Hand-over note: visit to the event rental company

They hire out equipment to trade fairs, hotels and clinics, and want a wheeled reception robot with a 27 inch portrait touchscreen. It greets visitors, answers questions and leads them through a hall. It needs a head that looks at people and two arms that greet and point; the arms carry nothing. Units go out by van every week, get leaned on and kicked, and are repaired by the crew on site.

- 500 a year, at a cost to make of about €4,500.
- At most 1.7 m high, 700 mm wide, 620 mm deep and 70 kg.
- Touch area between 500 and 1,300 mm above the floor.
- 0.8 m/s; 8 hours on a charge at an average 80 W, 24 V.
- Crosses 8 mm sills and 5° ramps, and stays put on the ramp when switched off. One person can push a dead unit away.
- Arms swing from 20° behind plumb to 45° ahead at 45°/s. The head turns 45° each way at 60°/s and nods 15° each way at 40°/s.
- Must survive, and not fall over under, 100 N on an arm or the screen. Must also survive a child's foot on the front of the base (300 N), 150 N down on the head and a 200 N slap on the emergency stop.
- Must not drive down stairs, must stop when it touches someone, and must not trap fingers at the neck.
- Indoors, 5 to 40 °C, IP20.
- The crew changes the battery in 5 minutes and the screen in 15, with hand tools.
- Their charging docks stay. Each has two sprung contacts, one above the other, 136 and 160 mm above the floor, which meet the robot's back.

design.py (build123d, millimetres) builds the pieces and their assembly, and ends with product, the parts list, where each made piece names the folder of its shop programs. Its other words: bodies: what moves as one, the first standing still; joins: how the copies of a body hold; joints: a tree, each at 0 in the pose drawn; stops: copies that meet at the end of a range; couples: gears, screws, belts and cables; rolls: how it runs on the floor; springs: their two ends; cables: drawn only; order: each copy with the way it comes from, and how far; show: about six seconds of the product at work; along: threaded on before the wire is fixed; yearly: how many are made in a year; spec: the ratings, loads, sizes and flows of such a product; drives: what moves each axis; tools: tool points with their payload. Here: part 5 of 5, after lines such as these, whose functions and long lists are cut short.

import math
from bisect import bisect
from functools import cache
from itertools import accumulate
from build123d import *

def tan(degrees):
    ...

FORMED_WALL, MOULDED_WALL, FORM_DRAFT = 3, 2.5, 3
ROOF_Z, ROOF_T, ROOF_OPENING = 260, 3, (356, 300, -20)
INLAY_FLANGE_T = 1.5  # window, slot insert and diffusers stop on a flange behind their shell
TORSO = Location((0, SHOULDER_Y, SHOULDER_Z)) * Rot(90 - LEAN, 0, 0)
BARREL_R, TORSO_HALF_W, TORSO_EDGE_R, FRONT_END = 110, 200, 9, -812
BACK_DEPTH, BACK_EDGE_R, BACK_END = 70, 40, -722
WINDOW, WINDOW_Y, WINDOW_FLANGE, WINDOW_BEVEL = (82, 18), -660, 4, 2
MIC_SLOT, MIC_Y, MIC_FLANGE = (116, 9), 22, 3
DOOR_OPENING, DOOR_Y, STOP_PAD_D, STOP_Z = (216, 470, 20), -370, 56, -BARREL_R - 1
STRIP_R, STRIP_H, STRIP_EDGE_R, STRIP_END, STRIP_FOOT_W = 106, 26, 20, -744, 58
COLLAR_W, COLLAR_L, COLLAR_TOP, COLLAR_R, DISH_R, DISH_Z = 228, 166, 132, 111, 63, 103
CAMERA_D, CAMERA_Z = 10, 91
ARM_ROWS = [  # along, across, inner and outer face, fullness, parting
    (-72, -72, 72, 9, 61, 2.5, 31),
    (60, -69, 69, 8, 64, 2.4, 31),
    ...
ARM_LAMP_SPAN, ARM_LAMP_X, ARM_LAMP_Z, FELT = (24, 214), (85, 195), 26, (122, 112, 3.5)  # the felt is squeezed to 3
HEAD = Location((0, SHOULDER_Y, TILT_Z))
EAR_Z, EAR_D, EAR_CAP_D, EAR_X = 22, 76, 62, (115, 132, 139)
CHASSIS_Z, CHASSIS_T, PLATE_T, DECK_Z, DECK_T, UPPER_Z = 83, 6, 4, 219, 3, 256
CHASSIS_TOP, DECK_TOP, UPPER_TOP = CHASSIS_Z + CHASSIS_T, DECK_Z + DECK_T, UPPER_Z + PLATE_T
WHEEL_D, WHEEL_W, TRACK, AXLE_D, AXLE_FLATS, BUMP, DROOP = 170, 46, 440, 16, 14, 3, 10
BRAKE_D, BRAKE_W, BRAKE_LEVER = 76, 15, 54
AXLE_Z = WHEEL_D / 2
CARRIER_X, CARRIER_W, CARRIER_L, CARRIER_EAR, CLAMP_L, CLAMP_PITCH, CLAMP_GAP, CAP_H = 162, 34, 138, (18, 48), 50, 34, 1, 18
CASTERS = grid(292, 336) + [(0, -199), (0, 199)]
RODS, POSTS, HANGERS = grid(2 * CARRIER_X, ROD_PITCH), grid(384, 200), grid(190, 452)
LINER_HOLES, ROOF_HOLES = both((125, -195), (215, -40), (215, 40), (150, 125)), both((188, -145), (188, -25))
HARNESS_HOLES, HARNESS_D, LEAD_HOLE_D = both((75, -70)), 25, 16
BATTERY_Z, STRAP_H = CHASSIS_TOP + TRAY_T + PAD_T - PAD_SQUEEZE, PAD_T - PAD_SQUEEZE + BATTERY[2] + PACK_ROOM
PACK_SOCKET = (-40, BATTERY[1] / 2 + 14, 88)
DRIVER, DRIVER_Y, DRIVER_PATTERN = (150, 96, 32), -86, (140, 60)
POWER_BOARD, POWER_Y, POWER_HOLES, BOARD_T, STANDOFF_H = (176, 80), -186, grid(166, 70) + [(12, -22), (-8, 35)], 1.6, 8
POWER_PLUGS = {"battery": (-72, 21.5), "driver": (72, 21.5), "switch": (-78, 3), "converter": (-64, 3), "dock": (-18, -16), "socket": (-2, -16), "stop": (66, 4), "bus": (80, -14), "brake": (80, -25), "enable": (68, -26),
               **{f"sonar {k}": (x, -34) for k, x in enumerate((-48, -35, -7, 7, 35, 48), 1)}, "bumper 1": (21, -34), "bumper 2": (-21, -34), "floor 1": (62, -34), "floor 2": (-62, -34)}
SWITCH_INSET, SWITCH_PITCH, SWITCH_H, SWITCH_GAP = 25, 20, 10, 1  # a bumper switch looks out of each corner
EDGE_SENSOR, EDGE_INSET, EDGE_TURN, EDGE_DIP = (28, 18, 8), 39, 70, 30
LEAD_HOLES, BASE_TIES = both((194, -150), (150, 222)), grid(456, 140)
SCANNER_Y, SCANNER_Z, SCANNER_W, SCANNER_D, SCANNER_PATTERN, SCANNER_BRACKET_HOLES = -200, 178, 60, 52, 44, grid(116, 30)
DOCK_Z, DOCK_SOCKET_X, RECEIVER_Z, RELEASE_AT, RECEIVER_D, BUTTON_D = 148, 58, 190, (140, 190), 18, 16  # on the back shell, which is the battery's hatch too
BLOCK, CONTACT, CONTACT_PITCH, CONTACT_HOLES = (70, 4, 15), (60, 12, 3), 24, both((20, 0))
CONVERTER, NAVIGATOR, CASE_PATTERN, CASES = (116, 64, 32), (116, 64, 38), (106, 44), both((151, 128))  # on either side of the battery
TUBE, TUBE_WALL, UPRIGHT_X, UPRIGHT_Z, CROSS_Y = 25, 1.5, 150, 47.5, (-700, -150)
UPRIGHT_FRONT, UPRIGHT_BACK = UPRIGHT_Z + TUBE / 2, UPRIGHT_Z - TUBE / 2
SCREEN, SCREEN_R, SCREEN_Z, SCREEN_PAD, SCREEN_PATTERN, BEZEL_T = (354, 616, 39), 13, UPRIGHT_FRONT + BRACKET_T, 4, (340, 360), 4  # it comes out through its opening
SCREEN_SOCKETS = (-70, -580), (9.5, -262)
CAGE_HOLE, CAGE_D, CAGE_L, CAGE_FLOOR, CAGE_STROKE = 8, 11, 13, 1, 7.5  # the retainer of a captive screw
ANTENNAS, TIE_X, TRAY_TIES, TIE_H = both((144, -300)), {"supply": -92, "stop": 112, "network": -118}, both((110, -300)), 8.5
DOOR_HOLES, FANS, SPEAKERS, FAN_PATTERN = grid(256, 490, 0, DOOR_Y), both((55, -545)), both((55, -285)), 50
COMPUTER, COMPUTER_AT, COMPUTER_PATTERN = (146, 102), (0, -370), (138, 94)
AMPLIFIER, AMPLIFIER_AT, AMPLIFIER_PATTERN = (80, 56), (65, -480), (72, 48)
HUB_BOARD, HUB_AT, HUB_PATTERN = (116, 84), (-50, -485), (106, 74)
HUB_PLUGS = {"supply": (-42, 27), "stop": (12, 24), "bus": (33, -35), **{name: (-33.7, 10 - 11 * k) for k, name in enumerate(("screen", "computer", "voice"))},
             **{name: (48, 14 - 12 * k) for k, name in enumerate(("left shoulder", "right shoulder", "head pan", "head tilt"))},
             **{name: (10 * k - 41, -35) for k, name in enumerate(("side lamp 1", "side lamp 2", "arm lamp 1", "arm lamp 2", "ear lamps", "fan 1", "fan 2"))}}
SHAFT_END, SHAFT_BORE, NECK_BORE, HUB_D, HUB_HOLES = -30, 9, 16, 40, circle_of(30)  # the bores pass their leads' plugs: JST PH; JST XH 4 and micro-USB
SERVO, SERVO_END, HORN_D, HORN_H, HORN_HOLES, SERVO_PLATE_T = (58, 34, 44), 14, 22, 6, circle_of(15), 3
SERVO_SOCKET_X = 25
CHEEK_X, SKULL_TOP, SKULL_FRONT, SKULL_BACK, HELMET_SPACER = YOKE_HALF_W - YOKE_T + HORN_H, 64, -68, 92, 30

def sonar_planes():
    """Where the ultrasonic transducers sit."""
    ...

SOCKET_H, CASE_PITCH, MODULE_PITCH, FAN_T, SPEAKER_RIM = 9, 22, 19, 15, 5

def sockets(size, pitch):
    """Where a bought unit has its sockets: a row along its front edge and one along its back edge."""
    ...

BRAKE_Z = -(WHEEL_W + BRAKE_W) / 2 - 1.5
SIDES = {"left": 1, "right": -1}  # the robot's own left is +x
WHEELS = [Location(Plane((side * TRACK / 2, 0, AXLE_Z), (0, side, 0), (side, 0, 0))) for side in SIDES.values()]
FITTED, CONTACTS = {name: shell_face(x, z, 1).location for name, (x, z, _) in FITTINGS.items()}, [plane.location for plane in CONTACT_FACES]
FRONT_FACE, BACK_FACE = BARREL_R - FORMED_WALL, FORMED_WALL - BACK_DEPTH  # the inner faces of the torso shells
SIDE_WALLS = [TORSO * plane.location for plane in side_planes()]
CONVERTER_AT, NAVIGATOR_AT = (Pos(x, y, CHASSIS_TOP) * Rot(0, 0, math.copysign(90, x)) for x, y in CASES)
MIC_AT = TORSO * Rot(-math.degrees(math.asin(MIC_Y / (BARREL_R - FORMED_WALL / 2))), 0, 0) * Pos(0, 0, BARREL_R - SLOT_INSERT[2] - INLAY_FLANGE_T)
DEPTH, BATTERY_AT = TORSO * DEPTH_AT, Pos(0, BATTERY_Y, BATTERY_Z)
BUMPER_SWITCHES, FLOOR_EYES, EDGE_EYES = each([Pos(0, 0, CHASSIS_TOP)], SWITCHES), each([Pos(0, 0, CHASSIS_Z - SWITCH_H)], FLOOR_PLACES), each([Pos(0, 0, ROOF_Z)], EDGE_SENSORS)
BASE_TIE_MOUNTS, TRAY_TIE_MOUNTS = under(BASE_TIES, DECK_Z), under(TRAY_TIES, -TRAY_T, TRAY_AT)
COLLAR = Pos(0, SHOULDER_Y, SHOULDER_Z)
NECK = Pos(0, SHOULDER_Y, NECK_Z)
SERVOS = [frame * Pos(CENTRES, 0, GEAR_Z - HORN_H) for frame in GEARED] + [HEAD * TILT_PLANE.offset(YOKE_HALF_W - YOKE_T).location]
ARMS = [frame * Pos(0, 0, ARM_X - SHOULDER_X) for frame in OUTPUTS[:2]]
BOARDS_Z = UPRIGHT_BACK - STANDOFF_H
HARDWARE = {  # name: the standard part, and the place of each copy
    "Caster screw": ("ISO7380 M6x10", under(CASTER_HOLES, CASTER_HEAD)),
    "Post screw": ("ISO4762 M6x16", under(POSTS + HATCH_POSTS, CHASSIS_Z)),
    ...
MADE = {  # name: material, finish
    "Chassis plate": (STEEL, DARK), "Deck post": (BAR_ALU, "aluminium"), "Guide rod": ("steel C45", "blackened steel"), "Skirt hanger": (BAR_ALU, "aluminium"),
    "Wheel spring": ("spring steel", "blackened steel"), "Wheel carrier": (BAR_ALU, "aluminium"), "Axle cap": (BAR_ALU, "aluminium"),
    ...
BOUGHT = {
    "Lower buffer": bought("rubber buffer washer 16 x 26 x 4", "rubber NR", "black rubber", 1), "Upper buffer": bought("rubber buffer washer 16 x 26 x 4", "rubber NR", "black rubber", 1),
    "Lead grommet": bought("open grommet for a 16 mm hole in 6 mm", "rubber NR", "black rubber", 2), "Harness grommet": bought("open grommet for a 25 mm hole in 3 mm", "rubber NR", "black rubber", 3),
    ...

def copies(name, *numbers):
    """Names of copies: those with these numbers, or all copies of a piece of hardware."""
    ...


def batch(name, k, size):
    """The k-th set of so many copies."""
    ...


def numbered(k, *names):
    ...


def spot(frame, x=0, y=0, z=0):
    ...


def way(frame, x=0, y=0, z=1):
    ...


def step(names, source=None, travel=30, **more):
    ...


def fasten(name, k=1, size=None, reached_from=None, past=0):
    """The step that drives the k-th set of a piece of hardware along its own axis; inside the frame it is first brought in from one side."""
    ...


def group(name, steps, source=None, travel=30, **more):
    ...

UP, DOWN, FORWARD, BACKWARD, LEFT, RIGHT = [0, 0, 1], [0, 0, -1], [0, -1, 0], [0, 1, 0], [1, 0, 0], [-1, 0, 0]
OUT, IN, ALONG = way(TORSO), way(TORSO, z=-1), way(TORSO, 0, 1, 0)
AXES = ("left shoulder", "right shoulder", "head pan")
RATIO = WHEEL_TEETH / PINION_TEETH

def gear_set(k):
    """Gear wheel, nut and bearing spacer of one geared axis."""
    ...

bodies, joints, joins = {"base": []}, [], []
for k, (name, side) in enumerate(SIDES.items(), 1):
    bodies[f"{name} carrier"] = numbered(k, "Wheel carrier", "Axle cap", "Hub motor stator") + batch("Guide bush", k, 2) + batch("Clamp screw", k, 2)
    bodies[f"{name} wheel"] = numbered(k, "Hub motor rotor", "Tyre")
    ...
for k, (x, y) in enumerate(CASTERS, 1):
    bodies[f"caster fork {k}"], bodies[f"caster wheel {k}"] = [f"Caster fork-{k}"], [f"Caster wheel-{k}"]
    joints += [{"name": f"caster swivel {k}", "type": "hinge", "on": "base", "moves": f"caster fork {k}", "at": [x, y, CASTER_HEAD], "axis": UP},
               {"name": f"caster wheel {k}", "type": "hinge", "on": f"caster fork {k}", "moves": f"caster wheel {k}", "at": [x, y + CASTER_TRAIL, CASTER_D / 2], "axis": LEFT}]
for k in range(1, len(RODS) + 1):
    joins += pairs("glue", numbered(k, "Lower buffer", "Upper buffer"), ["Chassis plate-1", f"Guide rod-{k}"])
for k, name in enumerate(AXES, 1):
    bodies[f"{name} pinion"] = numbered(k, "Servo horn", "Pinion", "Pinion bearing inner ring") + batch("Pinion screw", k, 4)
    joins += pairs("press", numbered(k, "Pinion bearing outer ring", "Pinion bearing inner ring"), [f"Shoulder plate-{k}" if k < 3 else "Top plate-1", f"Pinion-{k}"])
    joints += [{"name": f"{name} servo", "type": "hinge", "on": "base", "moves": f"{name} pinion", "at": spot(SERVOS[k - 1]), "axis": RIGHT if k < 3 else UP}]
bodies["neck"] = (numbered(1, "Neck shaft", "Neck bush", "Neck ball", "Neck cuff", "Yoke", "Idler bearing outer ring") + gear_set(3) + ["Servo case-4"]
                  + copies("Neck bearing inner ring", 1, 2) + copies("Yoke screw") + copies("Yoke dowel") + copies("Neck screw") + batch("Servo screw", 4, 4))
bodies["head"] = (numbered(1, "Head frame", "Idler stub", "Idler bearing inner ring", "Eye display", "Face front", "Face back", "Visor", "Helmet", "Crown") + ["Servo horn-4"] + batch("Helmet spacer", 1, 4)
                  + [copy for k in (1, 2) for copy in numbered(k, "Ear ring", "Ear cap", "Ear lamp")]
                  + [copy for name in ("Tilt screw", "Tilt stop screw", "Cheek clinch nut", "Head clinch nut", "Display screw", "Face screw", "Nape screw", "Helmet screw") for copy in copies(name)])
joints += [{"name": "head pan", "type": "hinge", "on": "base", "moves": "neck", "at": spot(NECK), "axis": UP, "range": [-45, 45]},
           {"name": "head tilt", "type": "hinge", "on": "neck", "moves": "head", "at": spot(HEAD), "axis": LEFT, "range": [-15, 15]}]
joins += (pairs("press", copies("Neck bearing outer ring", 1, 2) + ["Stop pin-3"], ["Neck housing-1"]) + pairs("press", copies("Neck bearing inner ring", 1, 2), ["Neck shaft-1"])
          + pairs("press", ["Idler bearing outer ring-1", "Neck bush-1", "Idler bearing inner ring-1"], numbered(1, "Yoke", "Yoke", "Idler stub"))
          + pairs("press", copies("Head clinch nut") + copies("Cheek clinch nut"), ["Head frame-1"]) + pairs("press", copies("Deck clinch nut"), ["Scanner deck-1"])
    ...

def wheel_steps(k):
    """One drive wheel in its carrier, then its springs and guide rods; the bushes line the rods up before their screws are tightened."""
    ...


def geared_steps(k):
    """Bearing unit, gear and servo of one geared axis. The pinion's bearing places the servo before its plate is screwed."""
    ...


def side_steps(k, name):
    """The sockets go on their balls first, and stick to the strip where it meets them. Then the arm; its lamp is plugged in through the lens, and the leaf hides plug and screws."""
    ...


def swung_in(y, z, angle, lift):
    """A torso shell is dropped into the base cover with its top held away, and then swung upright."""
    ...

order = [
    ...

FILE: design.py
    step(batch("Bumper switch", 1, 4), UP), fasten("Switch screw", 1, 8), step(batch("Floor sensor", 1, 4), DOWN), fasten("Switch screw", 2, 8),
    step(batch("Lower buffer", 1, 4), UP), *wheel_steps(1), *wheel_steps(2), fasten("Rod screw", 1, 4),
    step("Battery tray-1", UP, 120), step("Battery pad-1", UP, 120), step("Side pad-4", BACKWARD),
    *group("battery strap", [step("Battery strap-1"), step("Side pad-1", RIGHT), step("Side pad-2", LEFT), step("Side pad-3", DOWN, 120)], UP, 130), fasten("Strap screw"),
    step("Motor driver-1", UP), fasten("Driver screw"), step(["Navigation computer-1", "Converter-1"], UP), fasten("Case screw"),
    step(batch("Board spacer", 1, len(POWER_HOLES)), UP), step("Power board-1", UP), fasten("Power board screw"),
    *group("scanner deck", [step("Scanner deck-1"), fasten("Deck clinch nut", 1, 8), fasten("Deck clinch nut", 3, 4), step(batch("Harness grommet", 1, 2), UP),
                            *group("scanner", [step("Scanner bracket-1"), step("Laser scanner-1", UP, 60), fasten("Scanner screw")], DOWN, 60),
                            fasten("Bracket washer"), fasten("Bracket screw"), step(copies("Tie mount", 6, 7, 8, 9), DOWN)], UP, 80), fasten("Rod screw", 2, 4),
    *group("skirt", [step("Skirt-1"), *[item for k, inward in ((1, RIGHT), (2, LEFT)) for item in (
        *group(f"shell bracket {k}", [step(f"Shell bracket-{k}"), fasten("Shell clinch nut", k, 4), fasten("Shell clinch nut", k + 2, 4)], inward), fasten("Shell screw", k, 4))]], DOWN, 220), fasten("Hanger screw", 2, 4),
    step(batch("Liner spacer", 1, len(LINER_HOLES)), UP), step("Slot liner-1", UP, 50), fasten("Liner screw"), step(batch("Deck spacer", 1, 4), UP),
    *group("frame on its deck", [
        *group("frame", [step("Foot plate-1"), step("Upright-1", UP), step(batch("Cross tube", 1, 2), RIGHT), step("Upright-2", RIGHT), step(batch("Gusset", 1, 2), BACKWARD),
                         step("Shoulder plate-1", LEFT), step("Shoulder plate-2", RIGHT), step("Top plate-1", UP), step(batch("Rivet nut", 1, 8), OUT), step(copies("Rivet nut", *range(9, 15)), IN), step(batch("Frame pin", 1, 4), OUT, 40)]),
        *group("upper deck", [step("Upper deck-1"), step(copies("Foot dowel"), UP)], DOWN), fasten("Foot bolt"), fasten("Foot nut")], UP, 50), fasten("Deck bolt"),
    *group("base cover", [step("Base cover-1"), step(batch("Rim strip", 1, 4), DOWN),
                          *group("slot roof", [step("Slot roof-1"), step(batch("Edge sensor", 1, 2), DOWN), fasten("Edge sensor screw")], DOWN), fasten("Rim screw")], ALONG, 1050), fasten("Roof screw"),
    *geared_steps(1), *geared_steps(2), *geared_steps(3),
    *group("board tray", [step("Board tray-1"), step(copies("Tray standoff"), OUT), step(batch("Back post", 1, 8), IN), fasten("Back post screw"), step(copies("Tie mount", 4, 5), IN),
                          step(numbered(1, "Application computer", "Voice board", "Hub board"), IN), fasten("Board screw")], IN), fasten("Tray screw"),
    *[item for k in (1, 2) for item in group(f"rail {k}", [step(f"Screen rail-{k}"), fasten("Rail clinch nut", k, 3), *[step(numbered(n, "Screw cage", "Screen screw"), IN) for n in (k, k + 2)]], OUT)], fasten("Rail bolt"),
    *group("depth camera", [step("Camera plate-1"), step("Depth camera-1", way(DEPTH)), fasten("Camera screw")], OUT), fasten("Camera bolt"), step(batch("Tie mount", 1, 3), IN),
    *group("torso front", [step("Torso front-1"), step("Camera window-1", IN, 120), step("Slot insert-1", way(MIC_AT, z=-1), 120), step("Microphone bar-1", way(MIC_AT, z=-1), 120)], **swung_in(-798, BARREL_R, 10, 150)),
    *[step(batch("Ball stud", k, 3), way(SIDE_WALLS[3 * k - 1])) for k in (1, 2)],
    # the screen goes onto its pins and pushes its captive screws back; they are tightened while the back is still open
    *group("screen", [step("Touchscreen-1"), step("Bezel tape-1", OUT), step("Screen bezel-1", OUT), step(batch("Screen pin", 1, 2), IN)], OUT, 70, aside={screw: way(TORSO, z=-CAGE_STROKE) for screw in copies("Screen screw")}),
    *group("torso back", [step("Torso back-1"), step("Stop button-1", IN), step("Stop contacts-1", OUT), step(batch("Antenna", 1, 2), OUT)], **swung_in(-692, -BACK_DEPTH, -1.4, 75)),
    fasten("Back screw"),
    *side_steps(1, "left"), *side_steps(2, "right"),
    *group("collar", [step("Collar-1"), step("Face camera-1", path=[[0, 10, 0], [0, 0, -60]]), step("Collar skin-1", UP)], UP, 80), fasten("Collar screw"),
    step(copies("Yoke dowel"), UP), *group("yoke", [step("Yoke-1"), step("Neck ball-1", DOWN), fasten("Neck screw"), step("Neck cuff-1", DOWN)], UP, 60),
    fasten("Yoke screw"), step("Neck bush-1", UP), step(["Servo case-4", "Servo horn-4"], path=[[-12, 0, 0], [0, 0, 70]]), fasten("Servo screw", 4, 4),
    step(["Idler bearing outer ring-1", "Idler bearing inner ring-1"], RIGHT), step("Idler stub-1", RIGHT),
    *group("head frame", [step("Head frame-1"), fasten("Cheek clinch nut", 1, 2), fasten("Cheek clinch nut", 2, 2), fasten("Head clinch nut", 1, 4), fasten("Head clinch nut", 3, 2), step(batch("Helmet spacer", 1, 4), UP), step("Eye display-1", FORWARD), fasten("Display screw")], UP, 90),
    fasten("Tilt screw", 1, 4), fasten("Tilt screw", 5, 1), fasten("Tilt stop screw", 1, 2), fasten("Tilt stop screw", 2, 2),
    *group("face", [step("Face front-1"), step("Visor-1", FORWARD, 80),
                    *[item for k, out in ((1, LEFT), (2, RIGHT)) for item in group(f"ear {k}", [step(f"Ear ring-{k}"), step(f"Ear cap-{k}", out), step(f"Ear lamp-{k}", [-v for v in out])], out, 40)]], FORWARD, 160),
    fasten("Face screw"), step("Face back-1", BACKWARD, 160), fasten("Nape screw"), step("Helmet-1", UP, 100), fasten("Helmet screw"), step("Crown-1", UP),
    # what is opened for service goes on last: the door once all is plugged in, the front shell over the fuses, the back shell behind the battery
    *group("door", [step("Service door-1"), step(batch("Fan", 1, 2) + batch("Speaker", 1, 2), OUT), fasten("Fan screw"), fasten("Speaker screw"), fasten("Door nut")], IN, 50), fasten("Door screw"),
    *group("front shell", [step("Lower shell front-1"), *[step(f"Ultrasonic transducer-{k}", way(plane.location)) for k, plane in enumerate(sonar_planes(), 1)]], FORWARD, 280),
    step("Battery-1", BACKWARD, 260), *group("battery stop", [step("Battery stop-1"), step("Battery buffer-1", FORWARD)], BACKWARD, 50), fasten("Stop screw"),
    *group("back shell", [step("Lower shell back-1"),
                          *[item for fitting, part, nut in (("switch", "Power switch", "Panel nut-1"), ("release", "Brake release", "Panel nut-2"), ("socket", "Charging socket", "Socket nut-1"), ("receiver", "Dock receiver", "Receiver nut-1"))
                            for item in (step(f"{part}-1", way(FITTED[fitting])), step(nut, way(FITTED[fitting], z=-1)))],
                          step(batch("Contact block", 1, 2), BACKWARD), step(batch("Charging contact", 1, 2), BACKWARD), fasten("Contact screw"), fasten("Contact nut")], BACKWARD, 280),
    fasten("Shell screw", 3, 4), fasten("Shell screw", 4, 4),
]


def cable(diameter, colour, *corners):
    """A cable along straight runs with a bend at each corner. A corner is a point of the base, or (body, point)."""
    owners, points = zip(*[corner if isinstance(corner[0], str) else ("base", corner) for corner in corners])
    points = [Vector(point) for point in points]
    runs = [b - a for a, b in zip(points, points[1:])]
    reach = [0, *(5 * diameter * tan(a.get_angle(b) / 2) for a, b in zip(runs, runs[1:])), 0]
    fits = [min(1, 0.96 * run.length / (a + b + 1e-6)) for run, a, b in zip(runs, reach, reach[1:])]
    through = [(owners[0], points[0], runs[0])]
    for k in range(1, len(runs)):
        through += [(owners[k], points[k] + run.normalized() * (side * reach[k] * min(fits[k - 1:k + 1])), run) for side, run in zip((-1, 1), runs[k - 1:k + 1]) if reach[k] > 0.01 or side > 0]
    through.append((owners[-1], points[-1], runs[-1]))
    return {"d": diameter, "finish": f"{colour} rubber", "through": [[owner, [round(v, 2) for v in point], [round(v, 4) for v in run.normalized()]] for owner, point, run in through]}


def twin(*corners):
    """A red and a black lead along one route, at the 2.5 pitch of a JST XH plug."""
    route, leads = cable(3, "black", *corners)["through"], {"red": [], "black": []}
    heading = Vector(route[0][2])
    across = Vector(UP if abs(heading.Z) < 0.99 else FORWARD).cross(heading).normalized() * 2.5 / 2
    for owner, point, run in route:
        before, heading = heading, Vector(run)
        across -= (before + heading) * (across.dot(heading) / (1 + before.dot(heading)))
        for lead, side in zip(leads.values(), (1, -1)):
            lead.append([owner, [round(v, 2) for v in Vector(point) + across * side], run])
    return [{"d": 1.4, "finish": f"{colour} rubber", "through": lead} for colour, lead in leads.items()]


def torso(x, y, z):
    return spot(TORSO, x, y, z)


def at_power(plug, z):
    """A plug of the power board, and the point above it at height z; the helpers after it do the like for the other units."""
    x, y = POWER_PLUGS[plug]
    return [(x, y + POWER_Y, CHASSIS_TOP + STANDOFF_H + BOARD_T), (x, y + POWER_Y, z)]


def at_case(unit, row, k, z):
    size, place = {"driver": (DRIVER, Pos(0, DRIVER_Y, CHASSIS_TOP)), "navigator": (NAVIGATOR, NAVIGATOR_AT), "converter": (CONVERTER, CONVERTER_AT)}[unit]
    return [spot(place, *sockets(size, CASE_PITCH)[row][k], height) for height in (size[2] + SOCKET_H - 2, z - CHASSIS_TOP)]


def at_hub(plug, z):
    x, y = HUB_PLUGS[plug]
    return [torso(HUB_AT[0] + x, HUB_AT[1] - y, height) for height in (BOARDS_Z - BOARD_T, z)]


def at_module(unit, row, k, z):
    size, (x, y) = {"computer": (COMPUTER, COMPUTER_AT), "voice": (AMPLIFIER, AMPLIFIER_AT)}[unit]
    u, v = sockets(size, MODULE_PITCH)[row][k]
    return [torso(x + u, y - v, height) for height in (BOARDS_Z - BOARD_T - SOCKET_H + 2, z)]


def riser(side, x, y, low, high):
    """Up through the decks, in the left (1) or right (-1) harness hole."""
    return [(side * HARNESS_HOLES[0][0] + x, HARNESS_HOLES[0][1] + y, z) for z in (low, high)]


def from_hatch(frame, depth, lane):
    """From a part on the back shell along a lane beside the battery. A loop behind the battery lets the shell be drawn right off."""
    x, _, z = start = spot(frame, z=-depth)
    loop = [(x, HATCH_LANE, z), (x - HATCH_LOOP, HATCH_LANE, z), (x - HATCH_LOOP, HATCH_LANE, HATCH_LOOP_Z), (lane, HATCH_LANE + lane - LANE, HATCH_LOOP_Z)]
    return [start, *loop, (lane, 175, 192), (lane, 110, 108), (lane, 45, 176)]


def from_floor_sensor(k, x, z):
    """From under the k-th floor sensor up through its grommet, to a height."""
    (u, v), (a, b, low) = LEAD_HOLES[k - 1], spot(FLOOR_EYES[k - 1], 0, -5)
    return [(a, b, low), (a, b, low - 16), *[(math.copysign(125, a), b, low - 16)] * (k > 2), (u + x, v, low - 16), (u + x, v, z)]


def from_bumper_switch(k, x, z):
    return [spot(BUMPER_SWITCHES[k - 1], x, 5, height) for height in (SWITCH_H, z - CHASSIS_TOP)]

def over_wheel(side, x):
    """From the back to the front, through the ties under the scanner deck."""
    return [(side * (BASE_TIES[0][0] + x), y, DECK_Z - TIE_H) for y in (110, -110)]


def to_brake(k, name, side):
    """A Bowden cable from the release knob, with a loop like the leads', to the stop on a brake; its wire draws the lever along the axle."""
    lane, (x, y, z) = RELEASE_AT[0] + 2 * side - 3, spot(WHEELS[k - 1], 0, BRAKE_LEVER, BRAKE_Z - BRAKE_W / 2)
    start, bend = (spot(FITTED["release"], 0, -3 * side, -depth) for depth in (22, 34))
    far, depth, low = BOWDEN_LOOP[0] + 3 * side, BOWDEN_LOOP[1], BOWDEN_LOOP[2] + 3 * side
    across = [(lane, 140, low), (lane, 60, 196), (lane, y, 196), (-60, y, 196)] * (side < 0)
    return [start, bend, (far, depth, bend[2]), (far, depth, low), (lane, depth, low), *across, *[(f"{name} carrier", (u, y, z)) for u in (side * lane, x)]]


def tied(name):
    """Through a tie on the lower cross tube."""
    return [torso(TIE_X[name], CROSS_Y[0] + step, UPRIGHT_BACK - TIE_H) for step in (-70, 25)]


def up_neck(x, y, top):
    """From behind the tray up the neck's bore, and on to a height in the head."""
    return [torso(4 * x, -190, -12 - y), spot(NECK, x, y, -80), ("neck", spot(NECK, x, y, SHAFT_END)), ("neck", spot(HEAD, x, y, top))]


def in_head(*points):
    return [("head", spot(HEAD, *point)) for point in points]


STOP_BACK, EAR_LAMP_X, LANE, HATCH_LANE = STOP_Z + FORMED_WALL + 42, EAR_X[0] - 2, 120, 242
HATCH_LOOP, HATCH_LOOP_Z, BOWDEN_LOOP = 85, 210, (-12, 230, 134)  # the back shell comes off 280 with all its cables on, and the battery passes it
# Rails
#   24 V battery, 30 Ah (8 hours at 80 W), 30 A fuse on the power board. From it:
#     24 V motors, 20 A peak: relay K1, motor driver, both hub motors (phases, Hall sensors, encoder and brake in one cable each; a brake takes 0.25 A from the driver).
#       The driver is precharged through 22 ohm before K1 closes, and the controller reads this rail, so that it finds a welded contact.
#     24 V switched, 10 A fuse and a MOSFET with soft start, whose gate the power switch works: converter, the power board's 5 V (1 A), the coil of K1 and the driver's enable input.
#     Charging, 4 A, with a 5 A fuse and a diode each on a copper pour: dock contacts and socket. The controller reads both; a live socket keeps K1 off.
#   12 V converter, 15 A: navigation computer with the scanner, and the hub board. From that:
#     12 V media, 7.5 A fuse: screen, application computer, voice board.
#     12 V servos, 10 A fuse and relay: shoulders, pan and tilt, 2 A each at their torque limit and a 3 A fuse each, with their encoders on the RS-485 bus.
#     12 V auxiliary, 2 A fuse: lamps and fans, each on a MOSFET, and the hub board's 5 V (1 A).
#   5 V USB from the application computer, 0.5 A each: depth camera, face camera, eye display, touch panel.
# Inputs: transducers, floor sensors and the loop of four bumper switches go to the power board's controller, edge sensors and dock receiver to the
# navigation computer, the microphones to the voice board.
# Stop: one contact of the button drops the servos' relay. The other opens the driver's stop input, so that the motors brake (0.8 s, 0.3 m),
# and a capacitor lets the motors' relay drop 1 s later. The computers stay on. With that relay, and whenever the power is off, springs
# apply both brakes. A quarter turn of the knob on the back frees the wheels without power; the driver tries the brakes before it sets off.
# Speed: 0.8 m/s ahead. 0.1 m/s with anything in its way within 0.6 m of the skirt, with the scanner, a transducer or the depth camera out of order, and always backward.
cables = [
    cable(9, "red", *at_power("battery", 160), (-112, -100, 160), (-112, -30, BATTERY_Z + PACK_SOCKET[2]), spot(BATTERY_AT, -112, *PACK_SOCKET[1:]), spot(BATTERY_AT, *PACK_SOCKET)),
    cable(9, "red", *at_power("driver", 165), *at_case("driver", 0, 2, 165)[::-1]),
    cable(3, "orange", *at_power("brake", 146), (88, -150, 146), *at_case("driver", 0, 4, 146)[::-1]),
    *twin(*at_power("enable", 152), (60, -160, 152), *at_case("driver", 0, 3, 152)[::-1]),
    *[cable(6, "black", *[(f"{name} carrier", (side * (CARRIER_X - x), 0, AXLE_Z)) for x in (CARRIER_W / 2 + 3, 40)], (side * (CARRIER_X - 40), 0, 152), *at_case("driver", 1, k, 152)[::-1]) for (name, side), k in zip(SIDES.items(), (4, 0))],
    *[cable(4, "black", *to_brake(k, name, side)) for k, (name, side) in enumerate(SIDES.items(), 1)],
    cable(4, "grey", *at_case("driver", 1, 1, 164), (-LANE, -20, 164), *at_case("navigator", 1, 3, 164)[::-1]),
    cable(3, "grey", *at_power("bus", 134), (-100, -165, 134), (-LANE, -70, 176), *at_case("navigator", 1, 2, 176)[::-1]),
    cable(4, "black", (-20, SCANNER_Y + SCANNER_W / 2, 198), (-20, -140, 198), (-LANE, -95, 188), *at_case("navigator", 1, 1, 188)[::-1]),
    cable(5, "red", *at_power("converter", 168), (100, -200, 168), (LANE, -80, 200), *at_case("converter", 1, 2, 200)[::-1]),
    cable(6, "yellow", *at_case("converter", 1, 1, 185), (LANE, 15, 185), (-LANE, 15, 200), *at_case("navigator", 1, 0, 200)[::-1]),
    *[cable(2.5, colour, *from_hatch(frame * Pos(CONTACT_HOLES[1]), 6, lane), (lane, -120, 176), *at_power("dock", z)[::-1]) for colour, frame, lane, z in zip(("red", "black"), CONTACTS, (110, 113), (150, 146))],
    cable(4, "red", *from_hatch(FITTED["socket"], 13, 116), (116, -130, 176), *at_power("socket", 140)[::-1]),
    *twin(*from_hatch(FITTED["switch"], 20, 106), (106, -100, 176), *at_power("switch", 172)[::-1]),
    cable(3, "grey", *from_hatch(FITTED["receiver"], 10, 103), (103, 24, 203), (-LANE, 24, 203), (-LANE, 80, 203), *at_case("navigator", 0, 2, 203)[::-1]),
    *[lead for k, side in enumerate(SIDES.values(), 1) for lead in (
        cable(3, "grey", *from_bumper_switch(k, -3 * side, 130), *at_power(f"bumper {k}", 130)[::-1]),
        cable(3, "grey", *from_bumper_switch(k + 2, 0, 190), *over_wheel(side, 1.6), *from_bumper_switch(k, 3 * side, 190)[::-1]),
        cable(3, "grey", *from_floor_sensor(k, -3 * side, 122), *at_power(f"floor {k}", 122)[::-1]),
        cable(3, "grey", *from_floor_sensor(k + 2, 0, 200), *over_wheel(side, -1.6), *from_floor_sensor(k, 3 * side, 170)[::-1]),
        cable(3, "black", *[spot(EDGE_EYES[k - 1], 0, EDGE_SENSOR[1] / 2 + y, -6.5) for y in (0, 20)], (side * 80, -150, ROOF_Z - 6.5), *riser(-1, 5 * side, -5, ROOF_Z - 6.5, 196 - 2 * side),
              (-134, -40, 196 - 2 * side), (-134, 110, 196 - 2 * side), *at_case("navigator", 0, k - 1, 196 - 2 * side)[::-1]))],
    # each transducer's lead hangs in a loop, so that the shell comes off far enough to pull its plug
    *[cable(3, "black", spot(plane.location, z=-18), spot(plane.location, z=-32), (x + 20, -105, plane.origin.Z - 4), (x - 5, -105, plane.origin.Z - 12), *at_power(f"sonar {k}", plane.origin.Z - 12)[::-1])
      for k, plane in enumerate(sonar_planes(), 1) for x in [POWER_PLUGS[f"sonar {k}"][0]]],
    cable(2.5, "green", *at_power("driver", 125), *[(DRIVER_PATTERN[0] / 2 + 3, DRIVER_Y - DRIVER_PATTERN[1] / 2, z) for z in (125, CHASSIS_TOP + 3.6)]),  # the battery's minus, to a lug under a screw of the chassis
    # the trunk: power through the left grommet, data through the right
    cable(7, "yellow", *at_case("converter", 1, 0, 166), (LANE, -20, 166), *riser(1, -3, 0, 166, 320), *tied("supply"), torso(-92, -600, -15), *at_hub("supply", -15)[::-1]),
    cable(3, "orange", *at_power("stop", 155), *riser(1, 5, -3, 155, 320), *tied("stop"), torso(112, -600, -5), torso(112, -280, -5), torso(8, -100, -38), torso(8, 0, -38), torso(8, 0, STOP_BACK)),
    cable(6, "blue", *at_case("navigator", 0, 3, 211), (-110, 90, 211), (-110, 0, 211), *riser(-1, 0, 0, 190, 320), *tied("network"), torso(-118, -600, -25), torso(-118, -440, -25), *at_module("computer", 1, 0, -25)[::-1]),
    # behind the screen
    cable(4, "yellow", *at_hub("screen", -8), *[torso(*SCREEN_SOCKETS[0], z) for z in (-8, SCREEN_Z + SCREEN_PAD)]),
    cable(4, "yellow", *at_hub("computer", -12), *at_module("computer", 1, 1, -12)[::-1]),
    cable(4, "yellow", *at_hub("voice", -18), *at_module("voice", 1, 0, -18)[::-1]),
    cable(3, "orange", *at_hub("stop", -30), torso(-8, -330, -30), torso(-8, -100, -38), torso(-8, 0, -38), torso(-8, 0, STOP_BACK)),
    cable(3, "grey", *at_hub("bus", -5), *at_module("computer", 1, 2, -5)[::-1]),
    cable(5, "black", *at_module("computer", 0, 3, -12), *[torso(*SCREEN_SOCKETS[1], z) for z in (-12, SCREEN_Z + SCREEN_PAD)]),
    cable(4, "black", *at_module("computer", 1, 3, -10), torso(0, WINDOW_Y, -10), torso(0, WINDOW_Y, 45), spot(DEPTH, z=-20), spot(DEPTH)),
    cable(3, "black", *at_module("computer", 1, 5, -5), *at_module("voice", 1, 1, -5)[::-1]),
    cable(3, "black", *at_module("computer", 0, 1, -25), torso(-45, -150, -25), spot(NECK, -45, 52, -80), spot(NECK, -45, 52, 22), spot(COLLAR, -45, -40, 78), spot(COLLAR, 0, -58, CAMERA_Z), spot(COLLAR, 0, 11.5 - COLLAR_L / 2, CAMERA_Z)),
    cable(3, "black", *at_module("voice", 0, 0, -20), torso(-42, -200, 0), torso(-42, MIC_Y - 4, 0), spot(MIC_AT, -42, 0, -8)),
    *[lead for k, (x, y) in zip((2, 1), SPEAKERS) for lead in twin(*at_module("voice", 0, k, -22), torso(x, y, -22), torso(x, y, 28 - BACK_DEPTH))],
    *[cable(1.5, "grey", *at_module("computer", 0, k, -30), torso(x, y, -45), torso(x, y, BACK_FACE + 1)) for k, (x, y) in zip((5, 0), ANTENNAS)],
    *[lead for k, (x, y) in zip((2, 1), FANS) for lead in twin(*at_hub(f"fan {k}", -36), torso(x, y, -36), torso(x, y, 15 - BACK_DEPTH))],
    # shoulders and arms
    *[cable(4, "grey", *at_hub(f"{name} shoulder", -16), torso(side * 110, -400, -16), *[spot(tie, 0, y, TIE_H) for y in (45, -40)], torso(side * 60, -190, 0),
            *[spot(frame, SERVO_SOCKET_X, 0, -SERVO[2] - z) for z in (32, 0)]) for (name, side), frame, tie in zip(SIDES.items(), SERVOS, TRAY_TIE_MOUNTS)],
    *[lead for k, ((name, side), frame) in enumerate(zip(SIDES.items(), ARMS), 1)
      for lead in twin(*at_hub(f"arm lamp {k}", -34), torso(side * 108, -340, -34), torso(side * 108, 0, -38), torso(side * 108, 0, 0),
                       *[(f"{name} arm", spot(frame, *point)) for point in ((0, 0, ARM_LAMP_Z + BOARD_T + 3), (ARM_LAMP_SPAN[0] + 5, 0, ARM_LAMP_Z + BOARD_T + 3))])],
    *[lead for k, side in enumerate(SIDES.values(), 1)
      for lead in twin(*at_hub(f"side lamp {k}", -28), torso(side * 165, -330, -28), torso(side * 184, -110, -30), torso(side * 184, -19, 0), torso(side * 208, -19, 0),
                       torso(side * 208, -112, 49), torso(side * (TORSO_HALF_W + STRIP_H - FORMED_WALL - INLAY_FLANGE_T - 2), -112, 49))],
    # neck and head
    cable(4, "grey", *at_hub("head pan", -24), torso(35, -200, -24), *[spot(SERVOS[2], SERVO_SOCKET_X, 0, -SERVO[2] - z) for z in (45, 0)]),
    cable(3.5, "grey", *at_hub("head tilt", -10), *up_neck(-3, 2, -48), *[("neck", spot(SERVOS[3], x, 0, -SERVO[2] - z)) for x, z in ((-25, 18), (SERVO_SOCKET_X, 18), (SERVO_SOCKET_X, 0))]),
    cable(3.5, "black", *at_module("computer", 0, 2, -12), *up_neck(3, 2, -42), *in_head((0, -44, -25), (0, -44, 25), (0, SKULL_FRONT, 25))),
    *twin(*at_hub("ear lamps", -20), *up_neck(0, -3.5, -48), *in_head((25, -36, -30), (80, -30, EAR_Z), (EAR_LAMP_X, -30, EAR_Z))),
    *twin(*in_head((EAR_LAMP_X, 30, EAR_Z), (85, 30, EAR_Z), (60, 68, EAR_Z), (-60, 68, EAR_Z), (-85, 30, EAR_Z), (-EAR_LAMP_X, 30, EAR_Z))),
]

product = {
    "name": "Reception robot with a 27 inch screen",
    "yearly": 500,
    "pieces": {**{name: {"folder": name.lower().replace(" ", "_"), "material": material, "finish": finish} for name, (material, finish) in MADE.items()},
               **{name: {"bought": standard} for name, (standard, _) in HARDWARE.items()}, **BOUGHT},
    "bodies": bodies,
    "joins": joins,
    "joints": joints,
    "stops": [{"joint": f"{name} suspension", "at": at, "between": between} for k, name in enumerate(SIDES, 1)
              for at, between in ((-DROOP, numbered(k, "Wheel carrier", "Lower buffer")), (BUMP, [f"Guide bush-{2 * k}", f"Upper buffer-{k}"]))],
    "springs": [{"copy": f"Wheel spring-{k}", "from": ["left carrier" if x > 0 else "right carrier", [x, y, AXLE_Z + CARRIER_EAR[1]]], "to": ["base", [x, y, DECK_Z]]} for k, (x, y) in enumerate(RODS, 1)],
    "couples": [{"follows": f"{name} servo", "drive": name, "ratio": -RATIO, "between": [f"Pinion-{k}", gear_set(k)[0]]} for k, name in enumerate(AXES, 1)],
    "drives": [*[{"joint": f"{name} wheel", "by": numbered(k, "Hub motor stator", "Hub motor rotor"), "rated": 5, "peak": 10, "speed": 540, "brake": True} for k, name in enumerate(SIDES, 1)],  # 0.8 m/s
               *[{"joint": name, "by": numbered(k, "Servo case", "Servo horn"), "rated": 3.6, "peak": 7, "speed": 45 if k < 3 else 60} for k, name in enumerate(AXES, 1)],  # peak: the servo's torque limit
               {"joint": "head tilt", "by": numbered(4, "Servo case", "Servo horn"), "rated": 2, "peak": 4, "speed": 40}],
    "tools": [{"on": f"Arm outer half-{k}", "at": spot(frame, ARM_ROWS[-1][0], 0, ARM_ROWS[-1][6]), "payload_kg": 0} for k, frame in enumerate(ARMS, 1)],
    "rolls": {"along": FORWARD, "wheels": [[f"{name} wheel", f"Tyre-{k}"] for k, name in enumerate(SIDES, 1)] + [[f"caster wheel {k}", f"Caster wheel-{k}"] for k in range(1, len(CASTERS) + 1)]},
    "cables": cables,
    "order": order,
    "show": [
        {"move": {"roll": 500}, "seconds": 1.4},
        {"move": {"head pan": 35, "head tilt": -10, "left shoulder": 30, "right shoulder": -15}, "seconds": 1},
        {"light": True, "seconds": 0.3},
        {"move": {"head pan": 0, "head tilt": 12, "left shoulder": 0}, "seconds": 0.8},
        {"move": {"head pan": -40, "head tilt": 0, "left shoulder": -35, "right shoulder": 30}, "seconds": 1.1},
        {"move": {"roll": 1000, "head pan": 0, "left shoulder": 0, "right shoulder": 0}, "seconds": 1.4},
    ],
    "spec": {"size": [608, 552, 1508], "grams": 63000, "volts": 24, "watts": 80, "run_hours": 8, "ip": 20,
             "loads": [{"on": "Arm inner half-1", "newtons": 100, "way": LEFT, "at": spot(ARMS[0], 380, 0, 4)},  # a visitor's sideways pull
                       {"on": "Base cover-1", "newtons": 300, "way": DOWN, "at": [0, -215, 341]},  # a child's foot
                       {"on": "Touchscreen-1", "newtons": 100, "way": IN}, {"on": "Helmet-1", "newtons": 150, "way": DOWN}, {"on": "Stop button-1", "newtons": 200, "way": OUT}]},
}
